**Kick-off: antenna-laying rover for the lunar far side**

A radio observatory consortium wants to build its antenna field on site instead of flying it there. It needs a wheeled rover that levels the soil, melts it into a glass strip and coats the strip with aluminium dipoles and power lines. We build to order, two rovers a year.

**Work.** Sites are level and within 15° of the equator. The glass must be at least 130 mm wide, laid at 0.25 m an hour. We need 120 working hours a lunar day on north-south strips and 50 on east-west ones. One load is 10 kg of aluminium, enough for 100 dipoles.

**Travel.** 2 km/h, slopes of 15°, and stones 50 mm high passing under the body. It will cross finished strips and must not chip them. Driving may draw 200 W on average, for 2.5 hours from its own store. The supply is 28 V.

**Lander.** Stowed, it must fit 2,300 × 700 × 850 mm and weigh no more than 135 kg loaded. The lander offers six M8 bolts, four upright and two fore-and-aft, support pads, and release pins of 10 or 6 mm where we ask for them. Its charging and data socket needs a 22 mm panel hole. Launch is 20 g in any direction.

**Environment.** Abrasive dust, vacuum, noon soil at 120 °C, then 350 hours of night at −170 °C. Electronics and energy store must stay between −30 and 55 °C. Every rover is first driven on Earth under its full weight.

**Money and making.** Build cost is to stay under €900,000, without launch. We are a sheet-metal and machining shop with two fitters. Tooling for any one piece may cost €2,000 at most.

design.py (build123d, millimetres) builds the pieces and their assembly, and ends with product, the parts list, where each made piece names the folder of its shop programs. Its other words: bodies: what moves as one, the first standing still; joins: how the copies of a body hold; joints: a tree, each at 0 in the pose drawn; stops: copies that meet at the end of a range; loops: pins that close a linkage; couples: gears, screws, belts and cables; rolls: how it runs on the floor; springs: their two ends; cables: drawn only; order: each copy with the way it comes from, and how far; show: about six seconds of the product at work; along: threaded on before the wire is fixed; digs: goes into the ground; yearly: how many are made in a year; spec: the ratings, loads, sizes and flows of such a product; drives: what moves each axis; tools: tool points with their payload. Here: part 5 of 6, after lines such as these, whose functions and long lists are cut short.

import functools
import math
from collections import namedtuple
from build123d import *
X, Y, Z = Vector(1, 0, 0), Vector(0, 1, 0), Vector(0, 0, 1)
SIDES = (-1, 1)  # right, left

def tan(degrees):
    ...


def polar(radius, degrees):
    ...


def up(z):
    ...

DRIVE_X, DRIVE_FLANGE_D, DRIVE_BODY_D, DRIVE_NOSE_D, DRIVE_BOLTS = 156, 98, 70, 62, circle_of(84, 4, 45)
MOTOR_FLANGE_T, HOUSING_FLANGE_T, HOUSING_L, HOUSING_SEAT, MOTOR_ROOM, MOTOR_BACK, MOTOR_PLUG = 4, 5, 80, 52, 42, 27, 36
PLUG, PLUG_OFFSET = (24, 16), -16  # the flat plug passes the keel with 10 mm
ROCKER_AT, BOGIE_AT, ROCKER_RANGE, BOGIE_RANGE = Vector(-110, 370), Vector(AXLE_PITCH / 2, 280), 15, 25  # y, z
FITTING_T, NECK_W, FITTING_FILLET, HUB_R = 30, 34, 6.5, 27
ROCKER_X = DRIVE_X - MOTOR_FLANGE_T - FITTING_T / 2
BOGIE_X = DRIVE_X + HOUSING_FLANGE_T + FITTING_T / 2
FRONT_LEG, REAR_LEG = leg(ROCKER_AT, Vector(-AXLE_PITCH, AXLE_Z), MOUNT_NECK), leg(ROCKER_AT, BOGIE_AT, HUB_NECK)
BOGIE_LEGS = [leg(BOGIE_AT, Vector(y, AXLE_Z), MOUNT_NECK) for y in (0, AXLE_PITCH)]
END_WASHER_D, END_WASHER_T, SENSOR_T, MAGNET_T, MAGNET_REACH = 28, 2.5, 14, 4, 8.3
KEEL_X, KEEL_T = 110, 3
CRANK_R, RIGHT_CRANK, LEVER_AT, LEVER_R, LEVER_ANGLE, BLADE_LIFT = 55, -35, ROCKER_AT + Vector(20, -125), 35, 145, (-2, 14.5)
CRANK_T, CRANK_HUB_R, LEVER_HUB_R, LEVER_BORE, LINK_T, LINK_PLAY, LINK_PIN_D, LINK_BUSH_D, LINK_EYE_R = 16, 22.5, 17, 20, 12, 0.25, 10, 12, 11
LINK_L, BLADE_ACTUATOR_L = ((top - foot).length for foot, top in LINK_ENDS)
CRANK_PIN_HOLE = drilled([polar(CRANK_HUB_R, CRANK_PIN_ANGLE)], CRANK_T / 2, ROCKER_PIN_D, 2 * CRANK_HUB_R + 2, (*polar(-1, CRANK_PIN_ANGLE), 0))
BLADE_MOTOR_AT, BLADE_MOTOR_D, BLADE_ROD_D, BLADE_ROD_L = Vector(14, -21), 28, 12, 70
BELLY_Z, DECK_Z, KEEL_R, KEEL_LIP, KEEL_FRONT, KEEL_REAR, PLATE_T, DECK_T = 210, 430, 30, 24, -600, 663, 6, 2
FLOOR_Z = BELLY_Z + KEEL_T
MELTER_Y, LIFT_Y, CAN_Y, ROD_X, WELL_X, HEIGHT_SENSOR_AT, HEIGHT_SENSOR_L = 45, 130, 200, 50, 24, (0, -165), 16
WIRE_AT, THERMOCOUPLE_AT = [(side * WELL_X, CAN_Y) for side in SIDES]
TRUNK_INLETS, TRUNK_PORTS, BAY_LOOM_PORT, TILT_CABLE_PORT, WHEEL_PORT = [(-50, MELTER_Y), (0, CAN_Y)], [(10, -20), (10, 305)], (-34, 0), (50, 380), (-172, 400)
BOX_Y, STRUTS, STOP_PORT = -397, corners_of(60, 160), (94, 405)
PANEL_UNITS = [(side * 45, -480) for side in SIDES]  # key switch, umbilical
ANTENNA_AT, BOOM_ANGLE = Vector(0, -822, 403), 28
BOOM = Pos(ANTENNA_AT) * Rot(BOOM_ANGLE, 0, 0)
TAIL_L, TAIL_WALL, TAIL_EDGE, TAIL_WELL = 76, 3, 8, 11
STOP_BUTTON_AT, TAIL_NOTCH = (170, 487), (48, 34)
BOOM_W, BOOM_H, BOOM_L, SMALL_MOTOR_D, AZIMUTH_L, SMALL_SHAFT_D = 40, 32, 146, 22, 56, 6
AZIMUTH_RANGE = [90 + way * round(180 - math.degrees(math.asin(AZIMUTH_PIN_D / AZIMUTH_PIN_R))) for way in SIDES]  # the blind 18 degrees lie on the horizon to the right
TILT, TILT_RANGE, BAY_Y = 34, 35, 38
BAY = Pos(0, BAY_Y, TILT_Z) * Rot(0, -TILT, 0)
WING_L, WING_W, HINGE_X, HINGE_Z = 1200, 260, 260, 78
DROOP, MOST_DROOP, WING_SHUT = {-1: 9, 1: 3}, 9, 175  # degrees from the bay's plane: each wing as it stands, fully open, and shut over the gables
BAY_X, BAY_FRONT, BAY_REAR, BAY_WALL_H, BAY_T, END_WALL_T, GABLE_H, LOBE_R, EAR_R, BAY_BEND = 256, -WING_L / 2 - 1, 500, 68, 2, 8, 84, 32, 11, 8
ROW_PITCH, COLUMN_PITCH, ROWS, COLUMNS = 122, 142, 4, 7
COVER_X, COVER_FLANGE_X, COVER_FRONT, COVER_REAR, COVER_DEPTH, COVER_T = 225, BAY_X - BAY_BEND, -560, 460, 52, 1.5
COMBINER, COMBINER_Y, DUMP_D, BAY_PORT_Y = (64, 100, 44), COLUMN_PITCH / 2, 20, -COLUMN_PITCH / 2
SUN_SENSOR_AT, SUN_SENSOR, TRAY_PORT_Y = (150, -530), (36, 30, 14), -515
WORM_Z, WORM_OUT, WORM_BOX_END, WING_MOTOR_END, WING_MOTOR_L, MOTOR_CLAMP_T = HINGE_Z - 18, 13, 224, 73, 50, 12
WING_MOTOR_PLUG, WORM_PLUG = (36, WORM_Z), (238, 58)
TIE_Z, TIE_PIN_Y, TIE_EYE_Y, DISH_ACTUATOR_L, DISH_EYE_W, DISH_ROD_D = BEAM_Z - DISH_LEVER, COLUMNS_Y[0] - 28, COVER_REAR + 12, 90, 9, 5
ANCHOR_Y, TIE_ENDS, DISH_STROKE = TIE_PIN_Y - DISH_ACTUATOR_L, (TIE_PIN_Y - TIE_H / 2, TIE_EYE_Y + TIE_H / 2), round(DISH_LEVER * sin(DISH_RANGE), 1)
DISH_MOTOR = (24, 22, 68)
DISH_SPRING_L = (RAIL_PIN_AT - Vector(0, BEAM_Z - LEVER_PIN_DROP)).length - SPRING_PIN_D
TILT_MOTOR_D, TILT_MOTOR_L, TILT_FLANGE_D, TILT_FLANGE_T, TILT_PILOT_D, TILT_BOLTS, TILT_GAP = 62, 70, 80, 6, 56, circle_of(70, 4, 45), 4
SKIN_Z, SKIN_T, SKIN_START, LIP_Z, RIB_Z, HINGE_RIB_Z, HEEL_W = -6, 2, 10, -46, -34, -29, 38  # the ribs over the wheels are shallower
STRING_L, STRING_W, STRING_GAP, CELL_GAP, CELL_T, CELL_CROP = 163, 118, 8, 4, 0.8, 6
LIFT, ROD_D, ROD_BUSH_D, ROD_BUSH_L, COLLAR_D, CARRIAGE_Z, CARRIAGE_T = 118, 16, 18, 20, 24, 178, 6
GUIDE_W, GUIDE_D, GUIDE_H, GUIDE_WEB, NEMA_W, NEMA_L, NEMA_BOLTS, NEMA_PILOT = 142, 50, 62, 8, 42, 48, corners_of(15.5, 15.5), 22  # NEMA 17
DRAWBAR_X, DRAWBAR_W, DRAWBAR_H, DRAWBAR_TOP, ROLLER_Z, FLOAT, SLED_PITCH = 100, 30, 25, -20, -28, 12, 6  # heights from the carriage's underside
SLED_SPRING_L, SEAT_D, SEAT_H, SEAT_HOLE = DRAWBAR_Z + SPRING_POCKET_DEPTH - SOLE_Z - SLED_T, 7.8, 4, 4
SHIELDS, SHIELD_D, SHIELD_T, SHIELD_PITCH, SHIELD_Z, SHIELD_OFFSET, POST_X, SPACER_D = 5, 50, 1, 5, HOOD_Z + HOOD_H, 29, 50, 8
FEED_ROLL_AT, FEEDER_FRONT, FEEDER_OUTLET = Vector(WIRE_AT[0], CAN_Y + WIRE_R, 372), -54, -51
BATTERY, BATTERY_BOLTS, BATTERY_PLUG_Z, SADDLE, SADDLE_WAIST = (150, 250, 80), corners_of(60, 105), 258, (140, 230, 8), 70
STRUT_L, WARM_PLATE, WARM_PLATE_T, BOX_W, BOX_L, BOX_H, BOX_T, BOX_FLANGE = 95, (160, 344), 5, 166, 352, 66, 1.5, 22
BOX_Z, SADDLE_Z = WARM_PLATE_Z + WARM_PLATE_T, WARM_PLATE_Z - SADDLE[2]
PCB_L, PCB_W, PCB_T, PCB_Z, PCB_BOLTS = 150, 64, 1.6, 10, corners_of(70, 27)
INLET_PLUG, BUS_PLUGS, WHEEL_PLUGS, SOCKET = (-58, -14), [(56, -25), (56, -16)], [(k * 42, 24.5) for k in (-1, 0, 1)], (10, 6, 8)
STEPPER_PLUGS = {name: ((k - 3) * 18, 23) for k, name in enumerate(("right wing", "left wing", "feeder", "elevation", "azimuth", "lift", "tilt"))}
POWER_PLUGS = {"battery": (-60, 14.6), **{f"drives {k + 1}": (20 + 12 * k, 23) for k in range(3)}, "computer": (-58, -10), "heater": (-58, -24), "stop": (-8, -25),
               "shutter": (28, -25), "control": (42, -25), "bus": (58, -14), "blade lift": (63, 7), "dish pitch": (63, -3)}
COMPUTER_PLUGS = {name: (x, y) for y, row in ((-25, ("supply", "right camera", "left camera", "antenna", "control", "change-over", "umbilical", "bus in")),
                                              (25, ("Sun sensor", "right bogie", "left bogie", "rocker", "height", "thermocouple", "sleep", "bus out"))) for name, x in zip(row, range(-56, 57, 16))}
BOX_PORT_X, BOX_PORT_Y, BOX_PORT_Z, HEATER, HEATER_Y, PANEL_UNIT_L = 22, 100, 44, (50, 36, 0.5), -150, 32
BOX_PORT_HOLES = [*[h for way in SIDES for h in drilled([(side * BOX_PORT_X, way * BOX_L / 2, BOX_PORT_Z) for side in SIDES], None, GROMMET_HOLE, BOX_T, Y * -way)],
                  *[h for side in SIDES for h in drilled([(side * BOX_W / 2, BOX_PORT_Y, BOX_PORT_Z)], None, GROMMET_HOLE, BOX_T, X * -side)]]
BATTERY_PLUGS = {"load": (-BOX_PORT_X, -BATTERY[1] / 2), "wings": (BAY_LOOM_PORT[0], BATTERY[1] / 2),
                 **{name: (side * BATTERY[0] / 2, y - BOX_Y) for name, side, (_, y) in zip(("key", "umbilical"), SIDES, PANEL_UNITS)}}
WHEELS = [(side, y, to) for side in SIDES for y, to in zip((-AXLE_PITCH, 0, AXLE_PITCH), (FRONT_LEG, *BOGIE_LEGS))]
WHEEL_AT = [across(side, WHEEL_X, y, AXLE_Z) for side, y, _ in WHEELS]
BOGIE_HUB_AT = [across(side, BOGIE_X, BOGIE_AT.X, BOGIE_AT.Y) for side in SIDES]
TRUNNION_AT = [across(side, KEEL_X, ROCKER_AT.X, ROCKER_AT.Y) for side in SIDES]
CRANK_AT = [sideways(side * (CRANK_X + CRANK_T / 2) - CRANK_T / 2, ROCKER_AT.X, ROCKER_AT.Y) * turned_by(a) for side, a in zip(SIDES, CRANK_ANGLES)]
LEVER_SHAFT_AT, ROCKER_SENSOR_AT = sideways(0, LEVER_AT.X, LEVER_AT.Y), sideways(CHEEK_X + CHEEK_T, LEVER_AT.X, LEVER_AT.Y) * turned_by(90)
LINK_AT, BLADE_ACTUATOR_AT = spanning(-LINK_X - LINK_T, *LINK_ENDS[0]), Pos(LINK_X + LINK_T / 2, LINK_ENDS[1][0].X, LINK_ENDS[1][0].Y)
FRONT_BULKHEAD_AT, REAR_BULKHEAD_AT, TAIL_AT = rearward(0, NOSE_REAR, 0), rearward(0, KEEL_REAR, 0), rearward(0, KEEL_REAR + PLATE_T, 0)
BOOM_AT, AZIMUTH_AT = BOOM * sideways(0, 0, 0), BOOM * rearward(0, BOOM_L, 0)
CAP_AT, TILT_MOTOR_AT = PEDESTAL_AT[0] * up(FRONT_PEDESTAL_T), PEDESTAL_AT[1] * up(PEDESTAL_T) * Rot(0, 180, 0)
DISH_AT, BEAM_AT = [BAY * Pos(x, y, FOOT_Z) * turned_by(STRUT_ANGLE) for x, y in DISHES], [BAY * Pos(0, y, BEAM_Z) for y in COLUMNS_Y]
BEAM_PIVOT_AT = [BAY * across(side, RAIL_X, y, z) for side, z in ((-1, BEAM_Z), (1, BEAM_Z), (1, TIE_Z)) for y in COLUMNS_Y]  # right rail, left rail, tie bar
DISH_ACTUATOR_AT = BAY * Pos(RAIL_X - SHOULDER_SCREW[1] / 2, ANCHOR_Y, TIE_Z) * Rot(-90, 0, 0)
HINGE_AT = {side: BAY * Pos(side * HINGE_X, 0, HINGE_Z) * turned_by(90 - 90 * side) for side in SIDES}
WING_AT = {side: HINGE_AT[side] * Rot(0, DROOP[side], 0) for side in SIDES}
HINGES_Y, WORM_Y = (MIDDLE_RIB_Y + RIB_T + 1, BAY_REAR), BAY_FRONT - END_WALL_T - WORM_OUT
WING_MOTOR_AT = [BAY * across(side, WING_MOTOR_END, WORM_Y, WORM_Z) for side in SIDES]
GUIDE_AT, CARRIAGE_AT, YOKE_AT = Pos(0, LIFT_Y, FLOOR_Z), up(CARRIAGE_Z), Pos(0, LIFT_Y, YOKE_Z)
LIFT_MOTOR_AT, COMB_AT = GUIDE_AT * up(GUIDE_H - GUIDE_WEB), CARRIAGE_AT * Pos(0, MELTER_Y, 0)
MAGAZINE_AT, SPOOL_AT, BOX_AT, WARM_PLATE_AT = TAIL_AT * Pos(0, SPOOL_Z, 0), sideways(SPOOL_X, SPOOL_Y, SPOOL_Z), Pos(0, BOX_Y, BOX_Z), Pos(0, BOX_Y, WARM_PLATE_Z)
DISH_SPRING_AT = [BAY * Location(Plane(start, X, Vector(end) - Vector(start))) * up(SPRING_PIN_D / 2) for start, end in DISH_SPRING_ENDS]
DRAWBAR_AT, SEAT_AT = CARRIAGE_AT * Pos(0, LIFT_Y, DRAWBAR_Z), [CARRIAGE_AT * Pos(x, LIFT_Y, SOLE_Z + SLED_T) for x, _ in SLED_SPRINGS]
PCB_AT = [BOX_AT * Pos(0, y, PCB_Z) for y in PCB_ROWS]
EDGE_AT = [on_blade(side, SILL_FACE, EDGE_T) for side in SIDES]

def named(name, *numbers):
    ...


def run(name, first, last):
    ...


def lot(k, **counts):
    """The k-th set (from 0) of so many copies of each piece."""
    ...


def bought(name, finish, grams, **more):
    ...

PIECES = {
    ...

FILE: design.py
    "Battery blanket": bought("multi-layer insulation blanket, 10 layers, sewn to shape", "gold", 70, material="felt"),
    "Computer": bought("flight computer 28 V 12 W with X-band radio and inertial unit", "#20603a plastic", 330)}

SIDE_NAMES = ("right", "left")
WHEEL_NAMES = [f"{side} {which} wheel" for side in SIDE_NAMES for which in ("front", "middle", "rear")]


def drive_copies(k):
    return [*lot(k, Wheel_motor=1, Hub_housing=1, Hub_outer_ring=2, Bore_circlip=1, Lip_seal=1, Drive_screw=4, Wheel_mount=1)]


def tube_pins(k):
    """The pins of one side's front tube, rear tube and two bogie tubes."""
    return [lot(n, Tube_pin=2) for n in (k, 2 + k, 4 + 2 * k, 5 + 2 * k)]


BEAMS = [f"beam {k + 1}" for k in range(COLUMNS)]


def on_beam(k, *names):
    return [f"{name}-{row * COLUMNS + k + 1}" for name in names for row in range(ROWS)]


BODIES = {
    **{f"{side} rocker": [*lot(k, Rocker_hub=1, Rocker_end=1, Front_tube=1, Rear_tube=1, Rocker_shaft=1, Rocker_inner_ring=2, Rocker_circlip=1, Rocker_pin=1, Crank=1, Crank_pin=1, Bogie_pin=1,
                               End_washer=2, Bogie_screw=2, Bogie_stop_pin=2, Sensor_magnet=1), *lot(2 * k + 1, Link_pin=1, Link_circlip=1), *sum(tube_pins(k)[:2], []), *drive_copies(3 * k)]
       for k, side in enumerate(SIDE_NAMES)},
    "hull": [*lot(0, Keel=1, Frame=3, Magazine_frame=1, Magazine_track=2, Gusset=2, Bump_stop=2, Bump_pad=2, Front_bulkhead=1, Rear_bulkhead=1, Front_deck=1, Deck=1, Rear_deck=1, Hard_point=4,
                  Launch_lug=4, Shell_washer=14, Wave_washer=14, Radiator_blanket=1, Isotope_unit=1, Isotope_screw=2, Line_grommet=1,
                  Tail_grommet=3, Small_grommet=2, Keel_grommet=4, Deck_grommet=4, Thin_grommet=6, Clinch_nut=20, Lid_screw=20, Right_nose=1, Left_nose=1, Nose_rim=1, Nose_panel=1, Nose_insert=16,
                  Rim_screw=8, Nose_screw=8, Camera_housing=2, Camera=2, Right_tail=1, Left_tail=1, Tail_screw=6, Stop_button=1, Button_nut=1, Radiator_spine=1, Radiator_spacer=4, Radiator=1,
                  Radiator_film=1, Radiator_screw=4, Heat_pipe_condenser=1, Heat_pipe_evaporator=1, Elevation_motor=1, Elevation_screw=2, Boom_bush=1, Right_mould_board=1, Left_mould_board=1,
                  End_plate=2, Push_arm=2, Blade_mount=1, Sill=2, Sill_web=1, Cutting_edge=2, Edge_screw=6, Blade_bolt=4, Rocker_housing=2, Rocker_outer_ring=4, Bearing_spacer=2, Rocker_stop_pin=4,
                  Trunnion_screw=8, Trunnion_nut=8, Cheek=2, Lever_bush=2, Frame_screw=6, Bay_outer_ring=1, Front_pedestal=1, Drive_pedestal=1, Bearing_cap=1, Cap_screw=4, Front_post=1, Rear_post=1,
                  Post_screw=8, Pedestal_screw=8, Tilt_motor=1, Tilt_motor_screw=4, Lift_guide=1, Rod_bush=4, Rod_wiper=2, Lift_motor=1, Lift_screw=4, Belly_screw=4, Outer_wire_tube=1,
                  Height_sensor=1, Sensor_nut=1, Magazine_arm=2, Magazine_plate=1, Magazine_screw=4, Magazine_handle=1, Handle_screw=2, Spool_axle=1, Drag_disc=2, Drag_spring=1, Spool_screw=2,
                  Wire_feeder=1, Warm_plate=1, Battery=1, Battery_blanket=1, Battery_screw=4, Key_switch=1, Umbilical_socket=1, Panel_nut=2, Insulating_strut=4, Strut_screw=8, Electronics_box=1,
                  Box_heater=1, Box_lid=1, Standoff=20, Power_board=1, Computer=1, Wheel_board=2, Stepper_board=1, Board_screw=20),
             *lot(3, Bore_circlip=2, Lip_seal=2), *lot(2, Angle_sensor=1, Sensor_screw=2)],
    **{f"{side} bogie": [*lot(k, Bogie_hub=1, Bogie_tube=2, Bogie_bush=2, Angle_sensor=1, Sensor_screw=2), *sum(tube_pins(k)[2:], []), *drive_copies(3 * k + 1), *drive_copies(3 * k + 2)]
       for k, side in enumerate(SIDE_NAMES)},

    **{name: lot(k, Tread=1, Wheel_disc=2, Spider=1, Hub_screw=4, Axle=1, Lock_nut=1, Wheel_motor_shaft=1, Hub_inner_ring=2) for k, name in enumerate(WHEEL_NAMES)},
    "balance lever": ["Lever shaft-1", "Balance lever-1", "Sensor magnet-3", *named("Link pin", 1, 3), *named("Link circlip", 1, 3)], "link": lot(0, Link=1, Link_bush=2),
    "blade actuator": ["Blade actuator-1"], "blade rod": ["Blade actuator rod-1"],
    "bay": [*lot(0, Bay_tray=1, Front_wall=1, Rear_wall=1, Stop_bar=2, Stop_bar_screw=4, Hinge_lug=2, Fibre_cover=1, Fibre_combiner=1, Sun_sensor=1, Dish_rail=2, Beam_bush=14, Actuator_screw=1,
                 Bay_trunnion=1, Flange_screw=8, Bay_inner_ring=1, Shaft_circlip=1, Tilt_hub=1, Hinge_bush=4, Worm_box=2, Wing_motor=2, Wing_motor_mount=2, Wing_drive_screw=8, Rail_pin=COLUMNS, Dish_spring=COLUMNS),
            *run("Clinch nut", 21, 28), *run("Lid screw", 21, 30), *run("Thin grommet", 7, 9), *run("Hard point", 5, 6), "Deck grommet-5"],
    **{name: [*lot(k, Dish_beam=1, Dish_lever=1, Lever_pin=1), *on_beam(k, "Concentrator", "Focus strut", "Secondary mirror", "Dish nut", "Fibre ferrule"), *on_beam(k, "Beam screw")[:3]] for k, name in enumerate(BEAMS)},
    "tie bar": ["Tie bar-1", "Actuator screw-2", *lot(2, Beam_bush=COLUMNS)], "dish actuator": ["Dish actuator-1"], "dish rod": ["Dish actuator rod-1"],
    **{f"{side} wing": lot(k, Wing_skin=1, Drive_rib=1, Wing_rib=2, End_rib=1, Wing_spar=2, Latch_tab=1 - k, Solar_cell_string=14, Middle_hinge_screw=1, Rear_hinge_screw=1, Hexagon_pin=1,
                            Rib_set_screw=1, Worm_wheel_hub=1) for k, side in enumerate(SIDE_NAMES)},
    **{f"{side} worm": lot(k, Wing_motor_shaft=1, Wing_drive_shaft=1, Worm_shaft=1, Shaft_set_screw=4) for k, side in enumerate(SIDE_NAMES)},
    "boom": ["Boom-1", "Boom pin-1", "Elevation shaft-1", "Azimuth motor-1", "Azimuth stop pin-1", *named("Set screw", 1, 2, 4)],
    "antenna": ["Azimuth shaft-1", "Dish bracket-1", "Azimuth stop pin-2", "Set screw-3", "Antenna dish-1", "Antenna feed-1"],
    "lift": lot(0, Lead_nut=1, Lead_nut_screw=2, Yoke=1, Yoke_screw=2, Guide_rod=2, Stop_collar=2, Drawbar=1, Rod_screw=2, Roller_screw=2, Roller_bush=2, Sled_spring=2),
    "carriage": lot(0, Tool_carriage=1, Stow_post=3, Stow_screw=3, Spring_seat=2, Fibre_comb=1, Comb_screw=2, Linear_fibre_bundle=1, Melter_hood=2, Emitter_plate=1,
                    Sled=1, Sled_screw=6, Radiation_shield=10, Short_spacer=16, Long_spacer=4, Shield_screw=4, Can_spacer=2, Can_lid=1, Can_post=2, Can_screw=2, Evaporator_can=1, Crucible=1,
                    Crucible_jacket=1, Jacket_floor=1, Mask=1, Mask_screw=2, Light_head=1, Thermocouple=1, Wire_guide_bush=1),
    "lead screw": ["Lead screw-1"], "spool": ["Wire spool-1"], "feed roll": ["Feed roll-1"]}


def joined(how, some, others):
    """Joins of many copies to one, or of two lists pair by pair."""
    return [[a, b, how] for a, b in zip(some, [others] * len(some) if isinstance(others, str) else others)]


# Welds are TIG, on the magazine's tracks from outside only; glue is a low-outgassing epoxy, under the cells and round the cameras a silicone, on the carriage a ceramic cement.
JOINS = [
    *joined("weld", lot(0, Frame=3, Magazine_frame=1, Front_bulkhead=1, Rear_bulkhead=1, Gusset=2, Bump_stop=2), "Keel-1"), *joined("weld", lot(0, Gusset=2), "Front bulkhead-1"),
    *joined("weld", lot(0, Magazine_track=2), "Magazine frame-1"), *joined("weld", lot(0, Magazine_track=2, Radiator_spine=1), "Rear bulkhead-1"),
    *joined("weld", run("Magazine arm", 1, 2), "Magazine plate-1"), *joined("glue", lot(0, Bump_pad=2), lot(0, Bump_stop=2)),
    *joined("glue", lot(0, Radiator_film=1, Heat_pipe_condenser=1, Radiator_blanket=1), "Radiator-1"), *joined("weld", lot(0, Launch_lug=4), "Keel-1"),
    *joined("weld", lot(0, Launch_lug=4), ["Front bulkhead-1"] * 2 + ["Rear bulkhead-1"] * 2), *joined("glue", run("Hard point", 1, 6), lot(0, Launch_lug=4) + ["Rear wall-1"] * 2),
    *joined("snap", lot(0, Tail_grommet=3, Line_grommet=1), ["Rear bulkhead-1"] * 2 + ["Magazine frame-1", "Front deck-1"]),
    *joined("press", run("Clinch nut", 1, 16), "Keel-1"), *joined("press", run("Clinch nut", 17, 20) + run("Standoff", 1, 20), "Electronics box-1"),
    *joined("press", run("Clinch nut", 21, 28), "Bay tray-1"), *joined("snap", lot(0, Keel_grommet=4, Small_grommet=2), "Keel-1"),
    *joined("snap", run("Deck grommet", 1, 5), ["Deck-1"] * 4 + ["Bay tray-1"]), *joined("press", lot(0, Azimuth_stop_pin=2), ["Boom-1", "Dish bracket-1"]),
    *joined("snap", run("Thin grommet", 1, 6), "Electronics box-1"), *joined("snap", run("Thin grommet", 7, 9), "Fibre cover-1"),
    *joined("press", run("Nose insert", 1, 4) + run("Nose insert", 9, 12), "Right nose-1"),
    *joined("press", run("Nose insert", 5, 8) + run("Nose insert", 13, 16), "Left nose-1"), *joined("glue", run("Camera", 1, 2), run("Camera housing", 1, 2)),
    *joined("glue", run("Camera housing", 1, 2), ["Right nose-1", "Left nose-1"]), ["Boom bush-1", "Left nose-1", "glue"],
    ["Right mould board-1", "Left mould board-1", "weld"], *joined("weld", run("Push arm", 1, 2), "Blade mount-1"),
    *[j for k, board in enumerate(("Right mould board-1", "Left mould board-1")) for j in joined("weld", lot(k, End_plate=1, Push_arm=1, Sill=1), board)],
    *joined("weld", run("Sill", 1, 2), run("End plate", 1, 2)), *joined("weld", lot(0, Sill=2, End_plate=2, Push_arm=2), "Sill web-1"),
    *joined("glue", run("Sensor magnet", 1, 3), ["End washer-2", "End washer-4", "Lever shaft-1"]), *joined("press", ["Lever shaft-1", *named("Link pin", 1, 3)], "Balance lever-1"),
    *joined("press", lot(0, Link_bush=2), "Link-1"), *joined("snap", lot(0, Link_circlip=4), lot(0, Link_pin=4)),
    *[j for k in range(6) for j in (
        *joined("weld", lot(k, Wheel_disc=2), f"Tread-{k + 1}"), [*lot(k, Wheel_disc=2), "weld"], [f"Spider-{k + 1}", f"Wheel disc-{2 * k + 1}", "weld"],
        *joined("press", lot(k, Hub_outer_ring=2, Lip_seal=1), f"Hub housing-{k + 1}"), *joined("press", lot(k, Hub_inner_ring=2), f"Axle-{k + 1}"),
        [f"Bore circlip-{k + 1}", f"Hub housing-{k + 1}", "snap"])],
    *[j for k, n in enumerate((1, 2)) for j in (
        *[j for tube, ends, pins in zip(lot(k, Front_tube=1, Rear_tube=1, Bogie_tube=2),
                                        [(f"Rocker hub-{n}", f"Wheel mount-{3 * k + 1}"), (f"Rocker hub-{n}", f"Rocker end-{n}"), (f"Bogie hub-{n}", f"Wheel mount-{3 * k + 2}"),
                                         (f"Bogie hub-{n}", f"Wheel mount-{3 * k + 3}")], tube_pins(k)) for j in (*joined("glue", ends, tube), *joined("press", pins, ends))],
        *joined("press", lot(k, Bogie_bush=2), f"Bogie hub-{n}"), *joined("press", lot(k, Bogie_stop_pin=2), f"Rocker end-{n}"),
        *joined("press", [*lot(k, Rocker_outer_ring=2, Rocker_stop_pin=2), f"Lip seal-{6 + n}"], f"Rocker housing-{n}"), [f"Bore circlip-{6 + n}", f"Rocker housing-{n}", "snap"],
        *joined("press", lot(k, Rocker_inner_ring=2, Rocker_pin=1, Crank_pin=1), f"Rocker shaft-{n}"), [f"Rocker pin-{n}", f"Rocker hub-{n}", "press"], [f"Rocker circlip-{n}", f"Rocker shaft-{n}", "snap"],
        *joined("press", [f"Crank pin-{n}", f"Link pin-{2 * n}"], f"Crank-{n}"), [f"Lever bush-{n}", f"Cheek-{n}", "press"],
        *joined("press", lot(k, Hinge_bush=2), [f"Hinge lug-{n}", "Rear wall-1"]), *joined("press", lot(k, Beam_bush=COLUMNS), f"Dish rail-{n}"),
        *joined("weld", lot(k, Drive_rib=1, Wing_rib=2, End_rib=1, Wing_spar=2, Latch_tab=1 - k), f"Wing skin-{n}"), *joined("glue", lot(k, Solar_cell_string=14), f"Wing skin-{n}"),
        [f"Wing motor-{n}", f"Wing motor mount-{n}", "glue"])],
    ["Bay inner ring-1", "Bay trunnion-1", "press"], ["Shaft circlip-1", "Bay trunnion-1", "snap"], *joined("press", lot(2, Beam_bush=COLUMNS), "Tie bar-1"),
    *joined("weld", lot(0, Front_wall=1, Rear_wall=1, Hinge_lug=2, Dish_rail=2), "Bay tray-1"), *joined("weld", lot(0, Dish_lever=COLUMNS), lot(0, Dish_beam=COLUMNS)),
    ["Sun sensor-1", "Bay tray-1", "glue"], ["Box heater-1", "Warm plate-1", "glue"], ["Battery blanket-1", "Battery-1", "glue"],
    *joined("press", lot(0, Lever_pin=COLUMNS), lot(0, Dish_lever=COLUMNS)), *joined("press", lot(0, Rail_pin=COLUMNS), "Dish rail-2"), *joined("weld", lot(0, Spring_seat=2), "Sled-1"),
    *joined("glue", run("Focus strut", 1, 28), run("Concentrator", 1, 28)), *joined("glue", run("Secondary mirror", 1, 28), run("Focus strut", 1, 28)),
    *joined("glue", run("Fibre ferrule", 1, 28), run("Concentrator", 1, 28)), ["Wire guide bush-1", "Tool carriage-1", "glue"], ["Outer wire tube-1", "Wire feeder-1", "glue"],
    *joined("press", lot(0, Rod_bush=4, Rod_wiper=2), "Lift guide-1"), *joined("glue", lot(0, Stop_collar=2), lot(0, Guide_rod=2)), ["Linear fibre bundle-1", "Fibre comb-1", "glue"]]


def hinge(name, on, moves, at, axis, **more):
    return {"name": name, "type": "hinge", "on": on, "moves": moves, "at": tuple(at.position if isinstance(at, Location) else at), "axis": tuple(axis), **more}


def slide(name, on, moves, at, axis, **more):
    return hinge(name, on, moves, at, axis, **more) | {"type": "slide"}


def loop(one, other, at, axis):
    return {"between": [one, other], "at": tuple(at.position), "axis": tuple(axis)}


def way_of(place, way):
    """A direction of a placed piece, in the rover's frame."""
    return (place * Pos(way)).position - place.position


BAY_OUT, BAY_UP, BOOM_OUT, BOOM_UP = way_of(BAY, X), way_of(BAY, Z), way_of(BOOM, Y), way_of(BOOM, Z)
WORM_RATIO, LEAD, SHUT = 30, 2, {f"{name} wing": WING_SHUT + DROOP[side] for side, name in zip(SIDES, SIDE_NAMES)}
# The ground moves rockers and bogies at any tilt. Once a rear axle lies on its bump pad, the bogie gives way to the rocker or the rocker to the bogie.
JOINTS = [
    hinge("hull pitch", "right rocker", "hull", TRUNNION_AT[0], X),
    hinge("rockers", "right rocker", "left rocker", TRUNNION_AT[1], X, range=[-2 * ROCKER_RANGE, 2 * ROCKER_RANGE], holds_by="load", after={"right bogie": -14, "left bogie": -14, "blade lift": 0}),
    hinge("balance lever", "hull", "balance lever", LEVER_SHAFT_AT, X), hinge("link", "balance lever", "link", LINK_AT * up(LINK_T / 2), X),
    hinge("blade actuator", "balance lever", "blade actuator", BLADE_ACTUATOR_AT, X),
    slide("blade lift", "blade actuator", "blade rod", BLADE_ACTUATOR_AT * up(BLADE_ROD_L), Z, range=BLADE_LIFT, after={"rockers": 0}),
    hinge("bay tilt", "hull", "bay", BAY, Y, range=[TILT - TILT_RANGE, TILT + TILT_RANGE]),
    *[hinge(name, "bay", name, place, BAY_OUT) for name, place in zip(BEAMS, BEAM_AT)], hinge("tie bar", BEAMS[0], "tie bar", BEAM_PIVOT_AT[2 * COLUMNS], BAY_OUT),
    hinge("dish actuator", "bay", "dish actuator", DISH_ACTUATOR_AT, BAY_OUT),
    slide("dish pitch", "dish actuator", "dish rod", DISH_ACTUATOR_AT * up(DISH_ACTUATOR_L - 30), Y, range=[-DISH_STROKE, DISH_STROKE]),
    *[joint for k, (side, name) in enumerate(zip(SIDES, SIDE_NAMES)) for joint in (
        hinge(f"{name} bogie", f"{name} rocker", f"{name} bogie", BOGIE_HUB_AT[k], X, range=[-BOGIE_RANGE, BOGIE_RANGE], holds_by="load", after={"rockers": -4 * side, "blade lift": 0}),
        hinge(f"{name} wing", "bay", f"{name} wing", HINGE_AT[side], Y * -side, range=[DROOP[side] - MOST_DROOP, SHUT[f"{name} wing"]]),
        hinge(f"{name} worm", "bay", f"{name} worm", WING_MOTOR_AT[k], BAY_OUT))],
    *[hinge(name, f"{name.split()[0]} {'rocker' if 'front' in name else 'bogie'}", name, place, X) for name, place in zip(WHEEL_NAMES, WHEEL_AT)],
    hinge("antenna elevation", "hull", "boom", ANTENNA_AT, X, range=[0, 180]),  # forward through the nose's notch; there, turned over, the dish covers the sky from the rear horizon past the zenith
    hinge("antenna azimuth", "boom", "antenna", AZIMUTH_AT, BOOM_OUT, range=AZIMUTH_RANGE, after={"antenna elevation": 90 - BOOM_ANGLE}),  # the dish leaves its bowl before it turns
    slide("tool lift", "hull", "lift", YOKE_AT, Z, range=[-LIFT, 0]),
    hinge("tool float", "lift", "carriage", CARRIAGE_AT * Pos(0, LIFT_Y, ROLLER_Z), Z, type="turn-slide", about=tuple(X), range={"slide": [0, FLOAT], "turn": [-SLED_PITCH, SLED_PITCH]},
          holds_by="load", after={"tool lift": -LIFT / 2}),
    hinge("lead screw", "hull", "lead screw", LIFT_MOTOR_AT, Z), hinge("wire feed", "hull", "feed roll", FEED_ROLL_AT, X),
    hinge("spool", "hull", "spool", SPOOL_AT, X, holds_by=["Drag disc-2", "Wire spool-1"])]

LOOPS = [
    loop("link", "right rocker", LINK_AT * Pos(LINK_L, 0, LINK_T / 2), X), loop("blade rod", "left rocker", BLADE_ACTUATOR_AT * up(BLADE_ACTUATOR_L), X),
    *[loop("tie bar", name, place, BAY_OUT) for name, place in zip(BEAMS[1:], BEAM_PIVOT_AT[2 * COLUMNS + 1:])], loop("dish rod", "tie bar", DISH_ACTUATOR_AT * up(DISH_ACTUATOR_L), BAY_OUT)]

STOPS = [
    *[{"joint": "rockers", "at": 2 * way * ROCKER_RANGE, "between": ["Rocker hub-2", f"Rocker stop pin-{3 + (way > 0)}"]} for way in SIDES],
    *[{"joint": f"{name} bogie", "at": way * BOGIE_RANGE, "between": [f"Bogie hub-{k + 1}", f"Bogie stop pin-{2 * k + 1 + (way * side > 0)}"]}
      for k, (side, name) in enumerate(zip(SIDES, SIDE_NAMES)) for way in SIDES],
    *[{"joint": "bay tilt", "at": TILT + side * TILT_RANGE, "between": [f"Stop bar-{k + 1}", "Drive pedestal-1"]} for k, side in enumerate(SIDES)],
    *[{"joint": "antenna azimuth", "at": end, "between": ["Azimuth stop pin-2", "Azimuth stop pin-1"]} for end in AZIMUTH_RANGE],
    {"joint": "tool lift", "at": 0, "between": ["Stow post-1", "Keel-1"]}, {"joint": "tool lift", "at": -LIFT, "between": ["Stop collar-1", "Lift guide-1"]},
    *[{"joint": "tool float.slide", "at": end, "between": ["Sled-1", "Roller bush-1"]} for end in (0, FLOAT)],
    *[{"joint": "tool float.turn", "at": way * SLED_PITCH, "between": ["Tool carriage-1", "Guide rod-1"]} for way in SIDES]]


def spring(copy, *ends):
    return {"copy": copy, **{word: [body, tuple(place.position)] for word, (body, place) in zip(("from", "to"), ends)}}


SPRINGS = [*[spring(f"Dish spring-{k + 1}", ("bay", hook), (BEAMS[k], hook * up(DISH_SPRING_L))) for k, hook in enumerate(DISH_SPRING_AT)],
           *[spring(f"Sled spring-{k + 1}", ("carriage", seat), ("lift", seat * up(SLED_SPRING_L))) for k, seat in enumerate(SEAT_AT)]]

COUPLES = [
    *[{"follows": f"{name} worm", "drive": f"{name} wing", "ratio": WORM_RATIO, "between": lot(k, Worm_shaft=1, Worm_wheel_hub=1), "unit": True} for k, name in enumerate(SIDE_NAMES)],
    {"follows": "lead screw", "drive": "tool lift", "ratio": -360 / LEAD, "between": ["Lead screw-1", "Lead nut-1"], "unit": True}]

DRIVES = [
    *[{"joint": name, "by": lot(k, Wheel_motor=1, Wheel_motor_shaft=1), "rated": 9, "peak": 30, "speed": 270, "brake": True} for k, name in enumerate(WHEEL_NAMES)],
    {"joint": "blade lift", "by": ["Blade actuator-1", "Blade actuator rod-1"], "rated": 2000, "peak": 2500, "speed": 0.5},
    {"joint": "bay tilt", "by": ["Tilt motor-1", "Tilt hub-1"], "rated": 31, "peak": 54, "speed": 0.5, "brake": True},
    {"joint": "dish pitch", "by": ["Dish actuator-1", "Dish actuator rod-1"], "rated": 100, "peak": 150, "speed": 1},
    *[{"joint": f"{name} wing", "by": lot(k, Wing_motor=1, Wing_motor_shaft=1), "rated": 10, "peak": 12, "speed": 2} for k, name in enumerate(SIDE_NAMES)],
    {"joint": "antenna elevation", "by": ["Elevation motor-1", "Elevation shaft-1"], "rated": 2, "peak": 3, "speed": 2},
    {"joint": "antenna azimuth", "by": ["Azimuth motor-1", "Azimuth shaft-1"], "rated": 1, "peak": 1.4, "speed": 2},
    {"joint": "tool lift", "by": ["Lift motor-1", "Lead screw-1"], "rated": 300, "peak": 400, "speed": 2},
    {"joint": "wire feed", "by": ["Wire feeder-1", "Feed roll-1"], "rated": 1.2, "peak": 1.8, "speed": 90}]


def put(copies, way=None, travel=40, **more):
    step = {"put": [copies] if isinstance(copies, str) else copies, **more}
    return step if way is None else {**step, "from": tuple(way), "travel": travel}


def along(copies, *moves):
    return put(copies, path=[tuple(move) for move in moves])


def group(name, *steps):
    return {"group": name, "steps": list(steps)}


def leg_way(to):
    return Vector(0, *polar(1, to.angle))


def wheel_steps(k):
    out, n = X * WHEELS[k][0], k + 1
    rings = [[f"Hub inner ring-{2 * k + j}", f"Hub outer ring-{2 * k + j}"] for j in (1, 2)]
    return [group(f"wheel {n}", put(f"Wheel disc-{2 * n - 1}"), put(f"Wheel disc-{2 * n}", -out), put(f"Tread-{n}", out, 90), put(f"Spider-{n}", out, 50)),
            group(f"drive {n}", put(f"Hub housing-{n}"), put(rings[0], out), put(rings[1], out), put(f"Bore circlip-{n}", out), put(f"Lip seal-{n}", out), put(f"Axle-{n}", out, 60),
                  put(f"Lock nut-{n}", -out, 70), put(lot(k, Wheel_motor=1, Wheel_motor_shaft=1), -out, 80))]


def side_steps(k):
    """One side's bogie and rocker with their drives."""
    out, n, pins = X * SIDES[k], k + 1, tube_pins(k)
    front, middle, rear = 3 * k, 3 * k + 1, 3 * k + 2
    bogie = [put(f"Bogie hub-{n}"), put(f"Bogie bush-{2 * n - 1}", -out), put(f"Bogie bush-{2 * n}", out)]
    for j, (wheel, to) in enumerate(zip((middle, rear), BOGIE_LEGS)):
        bogie += [put(f"Bogie tube-{2 * k + j + 1}", leg_way(to)), put(f"Wheel mount-{wheel + 1}", leg_way(to)), put(pins[2 + j], out), put(f"@drive {wheel + 1}", -out, 110),
                  put(lot(wheel, Drive_screw=4), -out, 50)]
    rocker = [put(f"Rocker hub-{n}"), put(f"Front tube-{n}", leg_way(FRONT_LEG)), put(f"Wheel mount-{front + 1}", leg_way(FRONT_LEG)), put(f"Rear tube-{n}", leg_way(REAR_LEG)),
              put(f"Rocker end-{n}", leg_way(REAR_LEG)), put(pins[0] + pins[1], out), put(lot(k, Bogie_stop_pin=2), out, 60), put(f"Bogie pin-{n}", out),
              put(f"End washer-{2 * n - 1}", -out), put(f"Bogie screw-{2 * n - 1}", -out), put(f"@drive {front + 1}", out, 60), put(lot(front, Drive_screw=4), out, 120),
              put(f"@bogie {n}", out, 90), put(f"End washer-{2 * n}", out), put(f"Bogie screw-{2 * n}", out), put(f"Sensor magnet-{n}", out),
              put(f"Angle sensor-{n}", out), put(lot(k, Sensor_screw=2), out)]
    rings = [[f"Rocker inner ring-{2 * k + j}", f"Rocker outer ring-{2 * k + j}"] for j in (1, 2)]
    return [group(f"bogie {n}", *bogie), group(f"rocker {n}", *rocker),
            group(f"trunnion {n}", put(f"Rocker housing-{n}"), put(rings[0], out, 90), put(f"Bearing spacer-{n}", out, 90), put(rings[1], out), put(f"Bore circlip-{6 + n}", out),
                  put(f"Lip seal-{6 + n}", out), put(lot(k, Rocker_stop_pin=2), out), put(f"Rocker shaft-{n}", out, 130), put(f"Rocker circlip-{n}", -out, 50))]


def wing_steps(k):
    n, normal = k + 1, way_of(WING_AT[SIDES[k]], Z)
    return [group(f"wing {n}", put(f"Wing skin-{n}"), put(lot(k, Drive_rib=1, Wing_rib=2, End_rib=1), -normal, 60), put(lot(k, Wing_spar=2, Latch_tab=1 - k), -normal, 60),
                  put(lot(k, Solar_cell_string=14), normal)),
            group(f"wing drive {n}", put(f"Wing motor mount-{n}"), put(lot(k, Wing_motor=1, Wing_motor_shaft=1), BAY_OUT * SIDES[k], 70), put(f"Wing drive shaft-{n}", BAY_OUT * SIDES[k]),
                  put(lot(k, Worm_box=1, Worm_shaft=1, Worm_wheel_hub=1), BAY_OUT * SIDES[k]), put(lot(k, Shaft_set_screw=4), BAY_UP))]


def each_side(step):
    return [s for k, side in enumerate(SIDES) for s in step(k, k + 1, X * side)]


ORDER = [
    put("Keel-1"), put("Frame-2", -Y, 600), put("Frame-1", -Y, 450), put("Frame-3", Y, 420), put("Magazine frame-1", Y, 280), put(lot(0, Magazine_track=2), Y, 260),
    put("Front bulkhead-1", -Y), put("Rear bulkhead-1", Y), put("Radiator spine-1", Y), put(lot(0, Gusset=2), -Z), put("Bump stop-1", -X), put("Bump stop-2", X), put(lot(0, Bump_pad=2), -Z),
    put(named("Launch lug", 1, 3), -X), put(named("Launch lug", 2, 4), X),
    *[along(copy, Z * -6, X * -side * 30, Z * 40) for copy, side in zip(run("Clinch nut", 1, 16), SIDES * 8)],
    put(lot(0, Keel_grommet=2, Small_grommet=2), -Z), put("Keel grommet-3", -X), put("Keel grommet-4", X), put(run("Hard point", 1, 4), Z), put(named("Tail grommet", 1, 3), Y, 20),
    put("Height sensor-1", Z, 240), put("Sensor nut-1", -Z),
    *[step for k in range(6) for step in wheel_steps(k)], *side_steps(0), *side_steps(1),
    *each_side(lambda k, n, out: [group(f"cheek {n}", put(f"Cheek-{n}"), put(f"Lever bush-{n}", -out)), group(f"crank {n}", put(f"Crank-{n}"), put(f"Link pin-{2 * n}", out))]),
    group("link", put("Link-1"), put(lot(0, Link_bush=2), X)),
    group("differential", put("Balance lever-1"), put("Lever shaft-1", -X, 90), put("Link pin-1", X), put("Link pin-3", -X), put("@link", -X), put(["Blade actuator-1", "Blade actuator rod-1"], X, 70),
          *each_side(lambda k, n, out: [put(f"Link circlip-{2 * n - 1}", out, 10), put(f"@crank {n}", out), put(f"Link circlip-{2 * n}", -out, 6), put(f"@cheek {n}", out)]),
          put("Sensor magnet-3", X), put("Angle sensor-3", X), put(run("Sensor screw", 5, 6), X)),
    put("@differential", Z, 220), put(run("Frame screw", 1, 4), Y),
    *each_side(lambda k, n, out: [put(f"@trunnion {n}", out, 120), put(f"Crank pin-{n}", way_of(CRANK_AT[k], -CRANK_PIN_HOLE[0].along), 100), put(lot(k, Trunnion_screw=4), out),
                                  along(lot(k, Trunnion_nut=4)[:3], -out * 24, Z * 120), along(f"Trunnion nut-{4 * n}", -out * 24, Y * -40, Z * 140)]),
    put("Front post-1", Y), put(run("Post screw", 1, 4), -Y),
    group("blade", put("Right mould board-1"), put("Left mould board-1", X), put(run("Sill", 1, 1), -Z), put("Sill-2", -Z), put("End plate-1", -X), put("End plate-2", X),
          put("Sill web-1", -Z), put(run("Push arm", 1, 2), Y, 120), put("Blade mount-1", Y),
          *each_side(lambda k, n, out: [put(f"Cutting edge-{n}", -Y), put(lot(k, Edge_screw=3), way_of(EDGE_AT[k], Z))])),
    group("right nose", put("Right nose-1"), put(run("Nose insert", 1, 4), -Y), put(run("Nose insert", 9, 12), Y),
          along(["Elevation motor-1", "Elevation shaft-1"], X * -34, Vector(0, 90, 20), Vector(0, 160, 70)), put(run("Elevation screw", 1, 2), X)),
    group("left nose", put("Left nose-1"), put(run("Nose insert", 5, 8), -Y), put(run("Nose insert", 13, 16), Y), put("Boom bush-1", -X)),
    group("boom", put("Boom-1"), put("Boom pin-1", X), put(["Azimuth motor-1", "Azimuth shaft-1"], BOOM_OUT, 70), put("Azimuth stop pin-1", BOOM_OUT),
          put("Dish bracket-1", BOOM_OUT), put("Azimuth stop pin-2", -BOOM_UP), put(run("Set screw", 2, 4), BOOM_UP)),
    *each_side(lambda k, n, out: [group(f"camera {n}", put(f"Camera housing-{n}"), put(f"Camera-{n}", -BOOM_UP, 50))]),
    group("nose", put("@right nose"), put("@boom", X, 60), put("Set screw-1", BOOM_UP), put("@left nose", X, 60), put("Nose panel-1", -Y), put("Nose rim-1", -Y),
          put(run("Rim screw", 1, 8), -Y), put("@camera 1", BOOM_UP), put("@camera 2", BOOM_UP), put("Antenna dish-1", BOOM_UP), put("Antenna feed-1", BOOM_UP)),
    put("@nose", -Y, 60), *[put(run(name, 1, 8), Y) for name in ("Shell washer", "Wave washer", "Nose screw")], put("@blade", -Z, 260), along(named("Blade bolt", 1, 3), Y * 30, Z * -60),
    along(named("Blade bolt", 2, 4), Y * 30, Z * 230),
    group("lift", put("Lift guide-1"), put(named("Rod bush", 1, 3), -Z), put(named("Rod bush", 2, 4), Z), put(lot(0, Rod_wiper=2), -Z), put(["Lift motor-1", "Lead screw-1"], -Z, 220),
          put(run("Lift screw", 1, 4), Z), put("Lead nut-1", Z)),
    put("@lift", Z, 240), put(run("Belly screw", 1, 4), -Z),
    along(["Wire feeder-1", "Feed roll-1"], Vector(12, -6, 0), Z * 140), put(run("Frame screw", 5, 6), Y), put("Outer wire tube-1", -Z, 160),
    group("drawbar", put("Drawbar-1"), put(run("Guide rod", 1, 2), Z), put(run("Rod screw", 1, 2), -Z, 60)), group("sled", put("Sled-1"), put(lot(0, Spring_seat=2), Z, 20)),
    group("hood", put("Melter hood-1"), put("Emitter plate-1", Y), put("Melter hood-2", Y)),
    group("carriage", put("Tool carriage-1"), put("Fibre comb-1", -Z), put(run("Comb screw", 1, 2), Z), put("Linear fibre bundle-1", Z, 90), put(lot(0, Stow_post=3), Z),
          put(lot(0, Stow_screw=3), -Z), put(lot(0, Long_spacer=4, Can_spacer=2), -Z, 90), put(lot(SHIELDS - 1, Radiation_shield=2), -Z),
          *[put(copies, -Z) for k in reversed(range(SHIELDS - 1)) for copies in (lot(k, Short_spacer=4), lot(k, Radiation_shield=2))], put(lot(0, Shield_screw=4), -Z, 90),
          put("Can lid-1", -Z, 90), put(lot(0, Can_post=2), -Z), put(lot(0, Can_screw=2), Z), put("Evaporator can-1", -Z, 90), put("Crucible jacket-1", -Z, 90), put("Crucible-1", -Z),
          put("Jacket floor-1", -Z), put("Mask-1", -Z), put(lot(0, Mask_screw=2), -Z), put(["Light head-1", "Thermocouple-1", "Wire guide bush-1"], Z, 70),
          put("@hood", -Z), put("@drawbar", -Z, 280), put(lot(0, Sled_spring=2), -Z), put("@sled", -Z, 90),
          *each_side(lambda k, n, out: [put(lot(k, Sled_screw=3), out), put(f"Roller bush-{n}", out), put(f"Roller screw-{n}", out)])),
    put("@carriage", -Z, 240), put(lot(0, Stop_collar=2), Z, 70), put("Yoke-1", Z, 60), put(lot(0, Yoke_screw=2, Lead_nut_screw=2), Z, 50),
    put(run("Insulating strut", 1, 4), Z, 240), put(run("Strut screw", 1, 4), -Z),
    group("electronics box", put("Electronics box-1"), put(run("Standoff", 1, 20), -Z), put(run("Clinch nut", 17, 20), -Z, 80),
          *[put(f"Thin grommet-{k + 1}", -hole.along) for k, hole in enumerate(BOX_PORT_HOLES)]),
    group("warm unit", put("Warm plate-1"), put(["Box heater-1", "Isotope unit-1"], -Z), put(lot(0, Isotope_screw=2), Z), put("@electronics box", Z),
          put(["Heat pipe evaporator-1", "Heat pipe condenser-1"], -Z), put("Battery-1", -Z), put(run("Battery screw", 1, 4), Z, 90), put("Battery blanket-1", -Z, 100)),
    put(lot(0, Radiator_spacer=4), Z), put("Radiator blanket-1", Z), along("@warm unit", Z * 119, Y * 60, Z * 120), put(run("Strut screw", 5, 8), Z, 130), put("Tail grommet-2", Y, 20),
    group("radiator", put("Radiator-1"), put("Radiator film-1", Z)), put("@radiator", Z), put(lot(0, Radiator_screw=4), Z),
    along(["Power board-1", "Computer-1", "Stepper board-1", *run("Wheel board", 1, 2)], Z * 130, Y * 30, Z * 120), put(run("Board screw", 1, 20), Z, 130),
    along("Box lid-1", Z * 70, Y * 60, Z * 120), put(run("Lid screw", 17, 20), Z, 70),
    group("spool", put("Spool axle-1"), put("Wire spool-1", X, 170), put("Drag disc-1", -X), put("Drag disc-2", X), put("Drag spring-1", X)),
    group("magazine", put("Magazine plate-1"), put(run("Magazine arm", 1, 2), -Y), put("Magazine handle-1", Y), put(lot(0, Handle_screw=2), -Y), put("@spool", Z, 160),
          put("Spool screw-1", -X), put("Spool screw-2", X)),
    group("front deck", put("Front deck-1"), put(["Key switch-1", "Umbilical socket-1"], Z), put(lot(0, Panel_nut=2), -Z)),
    group("deck", put("Deck-1"), put(run("Deck grommet", 1, 4), Z)), put("@front deck", Z), put("Line grommet-1", Z),
    put("Rear deck-1", -X, 230), along("@deck", Z * 2, X * -230), put(run("Lid screw", 1, 16), Z),
    group("tilt drive", put("Drive pedestal-1"), put("Rear post-1", Y), put(run("Pedestal screw", 5, 8), -Y), put(["Tilt motor-1", "Tilt hub-1"], Y, 60), put(run("Tilt motor screw", 1, 4), Y, 90)),
    *each_side(lambda k, n, out: [put(f"@rocker {n}", out, 60), put(f"Rocker pin-{n}", -Z, 70)]),
    *[step for k, (side, _, _) in enumerate(WHEELS) for step in (put(f"@wheel {k + 1}", X * side, 90), put(lot(k, Hub_screw=4), X * side))],
    *wing_steps(0), *wing_steps(1),
    group("fibre cover", put("Fibre cover-1"), put(run("Thin grommet", 7, 9), -BAY_UP)),
    *[group(f"focus {n}", put(f"Focus strut-{n}"), put(f"Secondary mirror-{n}", way_of(DISH_AT[0], -X), 12)) for n in range(1, 29)],
    *[group(name, put(f"Dish beam-{k + 1}"), put(f"Dish lever-{k + 1}", -BAY_UP), put(f"Lever pin-{k + 1}", -BAY_OUT)) for k, name in enumerate(BEAMS)], group("tie bar", put("Tie bar-1"), put(lot(2, Beam_bush=COLUMNS), -BAY_OUT)),
    group("bay", put("Bay tray-1"), put("Front wall-1", -Y), put("Rear wall-1", Y), put("Hinge lug-1", -BAY_OUT), put("Hinge lug-2", BAY_OUT), put(lot(0, Dish_rail=2), -BAY_UP),
          put(run("Clinch nut", 21, 28), BAY_UP, 90), put("Deck grommet-5", BAY_UP, 90), put(run("Hinge bush", 1, 4), -Y), along(run("Hard point", 5, 6), Y * -14, BAY_UP * 120), put(lot(0, Rail_pin=COLUMNS), -BAY_OUT),
          put(lot(0, Beam_bush=COLUMNS), BAY_OUT), put(lot(1, Beam_bush=COLUMNS), -BAY_OUT),
          put(lot(0, Stop_bar=2), Y), put("@tilt drive", Y), along(lot(0, Stop_bar_screw=4) + lot(2, Flange_screw=2), Y * -24, BAY_UP * 120), along(lot(3, Flange_screw=2), Y * -24, BAY_UP * -60),
          along("Bay trunnion-1", Y * 14, BAY_UP * 120), along(lot(0, Flange_screw=4), Y * 36, BAY_UP * 120), along("Front pedestal-1", Y * 20, Z * -140),
          *[along(copies, Y * 14, BAY_UP * 120) for copies in (lot(0, Bay_inner_ring=1, Bay_outer_ring=1), "Shaft circlip-1", "Bearing cap-1", lot(0, Cap_screw=4))],
          put("@wing drive 1", -Y), put("@wing drive 2", -Y), along(run("Wing drive screw", 1, 8), Y * 20, BAY_UP * 70), put("Fibre combiner-1", -BAY_UP), put(run("Lid screw", 29, 30), BAY_UP, 90),
          put("Sun sensor-1", BAY_UP, 90), *[put(f"@{name}", -BAY_UP, 50) for name in BEAMS], put(lot(0, Beam_screw=COLUMNS), -BAY_OUT), put(lot(1, Beam_screw=COLUMNS), BAY_OUT),
          put("@tie bar", BAY_OUT), put(lot(2, Beam_screw=COLUMNS), BAY_OUT), put(run("Concentrator", 1, 28), BAY_UP, 120), along(run("Dish nut", 1, 28), BAY_UP * -8, BAY_OUT * -8, BAY_UP * -40),
          put(lot(0, Dish_spring=COLUMNS), -BAY_OUT, 10), put(["Dish actuator-1", "Dish actuator rod-1"], -BAY_UP), put(lot(0, Actuator_screw=2), -BAY_OUT),
          put(run("Fibre ferrule", 1, 28), BAY_UP, 120), *[put(f"@focus {n}", BAY_UP, 70) for n in range(1, 29)],
          put("@fibre cover", -BAY_UP, 60), put(run("Lid screw", 21, 28), -BAY_UP),
          *each_side(lambda k, n, out: [put(f"@wing {n}", BAY_OUT * SIDES[k], 60), put(lot(k, Middle_hinge_screw=1, Rear_hinge_screw=1), Y), put(f"Hexagon pin-{n}", -Y, 60),
                                        put(f"Rib set screw-{n}", way_of(WING_AT[SIDES[k]], Z))])),
    put("@bay", Z, 200), put(run("Pedestal screw", 1, 4) + run("Post screw", 5, 8), Y), put("@magazine", Y, 260), put(run("Magazine screw", 1, 4), Y),
    group("right tail", put("Right tail-1"), put("Stop button-1", Y, 50), put("Button nut-1", -Y, 80)), put("@right tail", -X, 290), put("Left tail-1", X, 290),
    *[put(run(name, 9, 14), Y, 100) for name in ("Shell washer", "Wave washer")], put(run("Tail screw", 1, 6), Y, 100)]


# ---------------------------------------------------------------- cables and fibres

def lay(d, finish, *stretches, bend=None):
    """A cable from its stretches (body, corners): it is clipped along each, but for its service loops, and hangs free from one to the next."""
    through = []
    for body, corners in stretches:
        points = [Vector(c) for c in corners]
        ways = [(b - a).normalized() for a, b in zip(points, points[1:])]
        reach = [0, *[(bend or BEND * d) * tan(a.get_angle(b) / 2) for a, b in zip(ways, ways[1:])], 0]
        for k, way in enumerate(ways):
            start, end = points[k] + way * reach[k], points[k + 1] - way * reach[k + 1]
            ends = (start, end) if (end - start).dot(way) > 2 else ((start + end) / 2,) if 0 < k < len(ways) - 1 else (points[0] if k == 0 else points[-1],)
            through += [[body, [round(v, 1) for v in p], [round(v, 3) for v in way]] for p in ends]
    return {"d": d, "finish": finish, "through": through}

def strand(corners, k, count, radius):
    """The corners of the k-th of so many cables that are laid up round a loom's middle line."""
    points = [Vector(c) for c in corners]
    ways = [(b - a).normalized() for a, b in zip(points, points[1:])]
    offset = Plane((0, 0, 0), z_dir=ways[0]).from_local_coords(Vector(*polar(radius, 360 * (k + 0.5) / count)))
    moved = [points[0] + offset]
    for here, come, go in zip(points[1:], ways, ways[1:] + ways[-1:]):
        mitre = (come + go).normalized()
        moved.append(here + offset - come * (offset.dot(mitre) / come.dot(mitre)))
        offset -= mitre * (2 * offset.dot(mitre))
    return moved


def placed(place, *points):
    return [(place * Pos(p)).position for p in points]


def plug(board, at):
    """A socket on one of the boards."""
    return placed(PCB_AT[board], (*at, PCB_T))[0]


def from_socket(socket, way):
    return [socket, Vector(socket.X, socket.Y, Vector(way[0]).Z), *way]


def on_leg(side, hub, to, *stations):
    """Points (x, distance from the hub, height over the tube's middle) along a suspension leg."""
    way = Vector(*polar(1, to.angle))
    normal = Z.cross(way) * math.copysign(1, way.X)
    return [Vector(side * x, *tuple(hub + way * r + normal * lift)[:2]) for x, r, lift in stations]


BEND, PORT_Z, SIDE_PORT_Y, LANE_X, LANE_Z, MOUNT_CABLE_X = 3.2, BOX_Z + BOX_PORT_Z, BOX_Y + BOX_PORT_Y, 88, 329, 118.5
PLUG_X, PLUG_MOUTH = DRIVE_X - (MOTOR_BACK + MOTOR_PLUG) / 2, PLUG_OFFSET + PLUG[0] / 2
BOX_FRONT, BOX_REAR, PROBE_TOP = BOX_Y - BOX_L / 2, BOX_Y + BOX_L / 2, CARRIAGE_Z + CARRIAGE_T + 14
SHEATH, PALE_SHEATH, FIBRE = "black rubber", "#d8d8d4 plastic", "#e8c860 plastic"
POWER, COMPUTER, RIGHT_WHEELS, LEFT_WHEELS, STEPPERS = range(5)
stepper = lambda name: plug(STEPPERS, STEPPER_PLUGS[name])
socket = lambda name: plug(COMPUTER, COMPUTER_PLUGS[name]) + Z * SOCKET[2]
outlet = lambda name: plug(POWER, POWER_PLUGS[name])


def side_lane(side, end):
    """Out of the box's side and rearward through the frames, under the rocker's trunnion."""
    return [(side * 58, SIDE_PORT_Y, PORT_Z), (side * 97, SIDE_PORT_Y, PORT_Z), (side * 97, -250, PORT_Z - 10), (side * LANE_X, -206, LANE_Z), (side * LANE_X, end, LANE_Z)]


def wheel_cables(k, side, name):
    loom = lambda out: [(side * BOX_PORT_X, BOX_REAR - 34, PORT_Z), (side * BOX_PORT_X, WHEEL_PORT[0], PORT_Z), (side * 78, *WHEEL_PORT), (side * (KEEL_X + out), *WHEEL_PORT)]
    sockets = [*[plug(RIGHT_WHEELS + k, at) for at in WHEEL_PLUGS], socket(f"{name} bogie")]
    hull = [("hull", from_socket(at, strand(loom(5 if n else 30), n, 4, 4.5))) for n, at in enumerate(sockets)]  # the front wheel's bows out, for the rocker's swing
    # Round the hub, over the rear tube where the middle wheel's drive swings up to it, and down its inner side
    rocker = [(f"{name} rocker", on_leg(side, ROCKER_AT, REAR_LEG, (158, -20, n), (158, 72, n + 14), (ROCKER_X + n, 105, 17), (ROCKER_X + n, 140, 17), (117, 170 + n, 15), (117, 205 + n, -15),
                                        (ROCKER_X + n, 240, -17), (ROCKER_X + n, 265, -17))) for n in (-7, 0, 7)]
    under_hub = lambda y: [(side * 138, BOGIE_AT.X + y, BOGIE_AT.Y - 56), (side * BOGIE_X, BOGIE_AT.X + y, BOGIE_AT.Y - 56)]
    bogie = [(f"{name} bogie", under_hub(7 * way) + on_leg(side, BOGIE_AT, to, (BOGIE_X, 90, -18), (BOGIE_X, 140, -17), (PLUG_X, 190, 0), (PLUG_X, to.span - PLUG_MOUTH, 0)))
             for way, to in zip(SIDES, BOGIE_LEGS)]
    sensor_x = side * (BOGIE_X + (FITTING_T + SENSOR_T) / 2)
    return [lay(6, SHEATH, hull[0], (f"{name} rocker", on_leg(side, ROCKER_AT, FRONT_LEG, (126, 240, 12), (126, 270, 12), (MOUNT_CABLE_X, 315, 0), (MOUNT_CABLE_X, FRONT_LEG.span - 30, 0),
                                                               (PLUG_X, FRONT_LEG.span - 8, 0), (PLUG_X, FRONT_LEG.span - PLUG_MOUTH, 0)))),
            lay(6, SHEATH, hull[1], rocker[0], bogie[0]), lay(6, SHEATH, hull[2], rocker[1], bogie[1]),
            lay(3, SHEATH, hull[3], rocker[2], (f"{name} bogie", [under_hub(0)[0], (sensor_x, BOGIE_AT.X, BOGIE_AT.Y - 56), (sensor_x, BOGIE_AT.X, BOGIE_AT.Y - 25)]))]


def bay_cables():
    riser, fan = [(*BAY_LOOM_PORT, 392), (*BAY_LOOM_PORT, DECK_Z + 8)], [(0, BAY_PORT_Y, -COVER_DEPTH - 8), (0, BAY_PORT_Y, -30), (0, TRAY_PORT_Y, -30), (0, TRAY_PORT_Y, 20)]
    wall, axis = BAY_FRONT + 17, BAY_FRONT + 50
    ends = [(4, stepper("left wing"), [(70, -545, 9), (70, wall, 9), (WING_MOTOR_PLUG[0], wall, WORM_Z), (WING_MOTOR_PLUG[0], WORM_Y + SMALL_MOTOR_D / 2, WORM_Z)]),
            (3, stepper("left wing") + X * 3, [(100, -566, 6), (WORM_PLUG[0] - 30, wall, 6), (WORM_PLUG[0], wall, WORM_PLUG[1]), (WORM_PLUG[0], WORM_Y + WORM_OUT, WORM_PLUG[1])]),
            (3, None, [(90, -552, 6), (BAY_X - 9, axis, 6), (BAY_X - 9, axis, BAY_WALL_H - 2), (HINGE_X, axis, HINGE_Z + 2), (HINGE_X, axis + 25, HINGE_Z)])]
    ends += [(d, start if start is None else start + stepper("right wing") - stepper("left wing"), [(-x, y, z) for x, y, z in way]) for d, start, way in ends]
    ends += [(3, socket("Sun sensor"), [(90, SUN_SENSOR_AT[1], 9), (SUN_SENSOR_AT[0] - SUN_SENSOR[0] / 2, SUN_SENSOR_AT[1], 9)]), (3, outlet("shutter"), "combiner"),
             (3, socket("change-over"), "combiner"), (3, outlet("dish pitch"), "actuator")]
    cables, in_box = [], iter(range(1, 9))
    for k, (d, start, way) in enumerate(ends):
        rise, bay, beyond = strand(riser, k, len(ends), 6), strand(fan, k, len(ends), 6), []
        if way == "combiner":
            bay = [*bay[:2], (bay[1].X, COMBINER_Y - COMBINER[1] / 2, bay[1].Z)]
        elif way == "actuator":
            bay, beyond = [*bay[:2], (bay[1].X, -480, bay[1].Z), (120, -480, -36)], [("dish actuator", placed(DISH_ACTUATOR_AT, *[(x - DISH_MOTOR[0], -4, 20) for x in (-15, -3)]))]
        else:
            bay += way
        if start is None:
            side = math.copysign(1, way[0][0])
            beyond = [(f"{SIDE_NAMES[side > 0]} wing", placed(WING_AT[side], *[(x, side * y, z) for x, y, z in ((0, -480, 0), (0, -450, 0), (SKIN_START + 6, -450, SKIN_Z + CELL_T))]))]
            x, y, z = rise[0].X, BOX_Y + BATTERY_PLUGS["wings"][1], BATTERY_PLUG_Z + 4 * side
            hull = [(x, y, z), (x, y + 25, z), (x, y + 60, z + 14), (x, rise[0].Y, z + 14), rise[1]]
        else:
            hull = from_socket(start, strand(side_lane(-1, BAY_LOOM_PORT[1]), next(in_box), 9, 5.6)) + rise
        cables.append(lay(d, PALE_SHEATH, ("hull", hull), ("bay", placed(BAY, *bay)), *beyond))
    return cables


def hull_cables():
    lane = lambda k, end: strand(side_lane(1, end), k, 8, 5.2)
    button, motor = placed(TAIL_AT, (*STOP_BUTTON_AT, TAIL_L - 36))[0], placed(TILT_MOTOR_AT, (0, 0, -45))[0]
    blade_motor = placed(BLADE_ACTUATOR_AT, *[BLADE_MOTOR_AT + Vector(0, -BLADE_MOTOR_D / 2 - gap, 60) for gap in (10, 0)])
    unit_z, gap_z, gap_x = DECK_Z + DECK_T - PANEL_UNIT_L, BOX_Z + BOX_H + 7, BOX_W / 2 + 12
    return [
        lay(4, SHEATH, ("hull", from_socket(stepper("feeder"), strand(side_lane(-1, FEED_ROLL_AT.Y + FEEDER_FRONT), 0, 9, 5.6)))),
        lay(4, SHEATH, ("hull", from_socket(stepper("tilt"), lane(0, TILT_CABLE_PORT[1])) + [(*TILT_CABLE_PORT, 392), (*TILT_CABLE_PORT, 452), (60, motor.Y, 452), (60, motor.Y, motor.Z), motor + X * TILT_MOTOR_D / 2])),
        lay(4, SHEATH, ("hull", from_socket(stepper("lift"), lane(1, 78)) + [(LANE_X - 8, 78, 236), (0, 78, 236), (0, LIFT_Y - NEMA_W / 2, 236)])),
        lay(3, SHEATH, ("hull", from_socket(socket("rocker"), lane(2, -175)) + [(65, -150, LEVER_AT.Y), (65, LEVER_AT.X - 25, LEVER_AT.Y)])),
        lay(3, SHEATH, ("hull", from_socket(socket("height"), lane(3, HEIGHT_SENSOR_AT[1])) + [(*HEIGHT_SENSOR_AT, 280), (*HEIGHT_SENSOR_AT, FLOOR_Z + 14)])),
        lay(4, SHEATH, ("hull", from_socket(outlet("blade lift"), lane(4, -175)) + [(blade_motor[0].X, -175, 340), (blade_motor[0].X, -160, 305)]), ("blade actuator", blade_motor)),
        lay(3, SHEATH, ("hull", from_socket(socket("thermocouple"), lane(5, 235)) + [(80, 235, 226), (55, 235, 226), (55, 235, 260)]),
            ("carriage", [(*THERMOCOUPLE_AT, 330), (*THERMOCOUPLE_AT, PROBE_TOP)])),
        lay(4, SHEATH, ("hull", from_socket(outlet("stop"), lane(6, 320)) + [(STOP_PORT[0], 385, STOP_PORT[1]), (STOP_PORT[0], 690, STOP_PORT[1]), (STOP_PORT[0], 690, button.Z), (button.X, 690, button.Z), button])),
        lay(3, SHEATH, ("hull", from_socket(socket("umbilical"), lane(7, 0)[:2]) + [(gap_x, -400, gap_z), (gap_x, PANEL_UNITS[1][1] + 6, gap_z), *[(PANEL_UNITS[1][0], PANEL_UNITS[1][1] + 6, z) for z in (gap_z, unit_z)]])),
        *[lay(d, SHEATH, ("hull", [(x, y, unit_z), (x, y, gap_z), (side * gap_x, y, gap_z), (side * gap_x, y, BATTERY_PLUG_Z), (side * BATTERY[0] / 2, y, BATTERY_PLUG_Z)]))
          for d, side, (x, y) in zip((3, 4), SIDES, PANEL_UNITS)]]
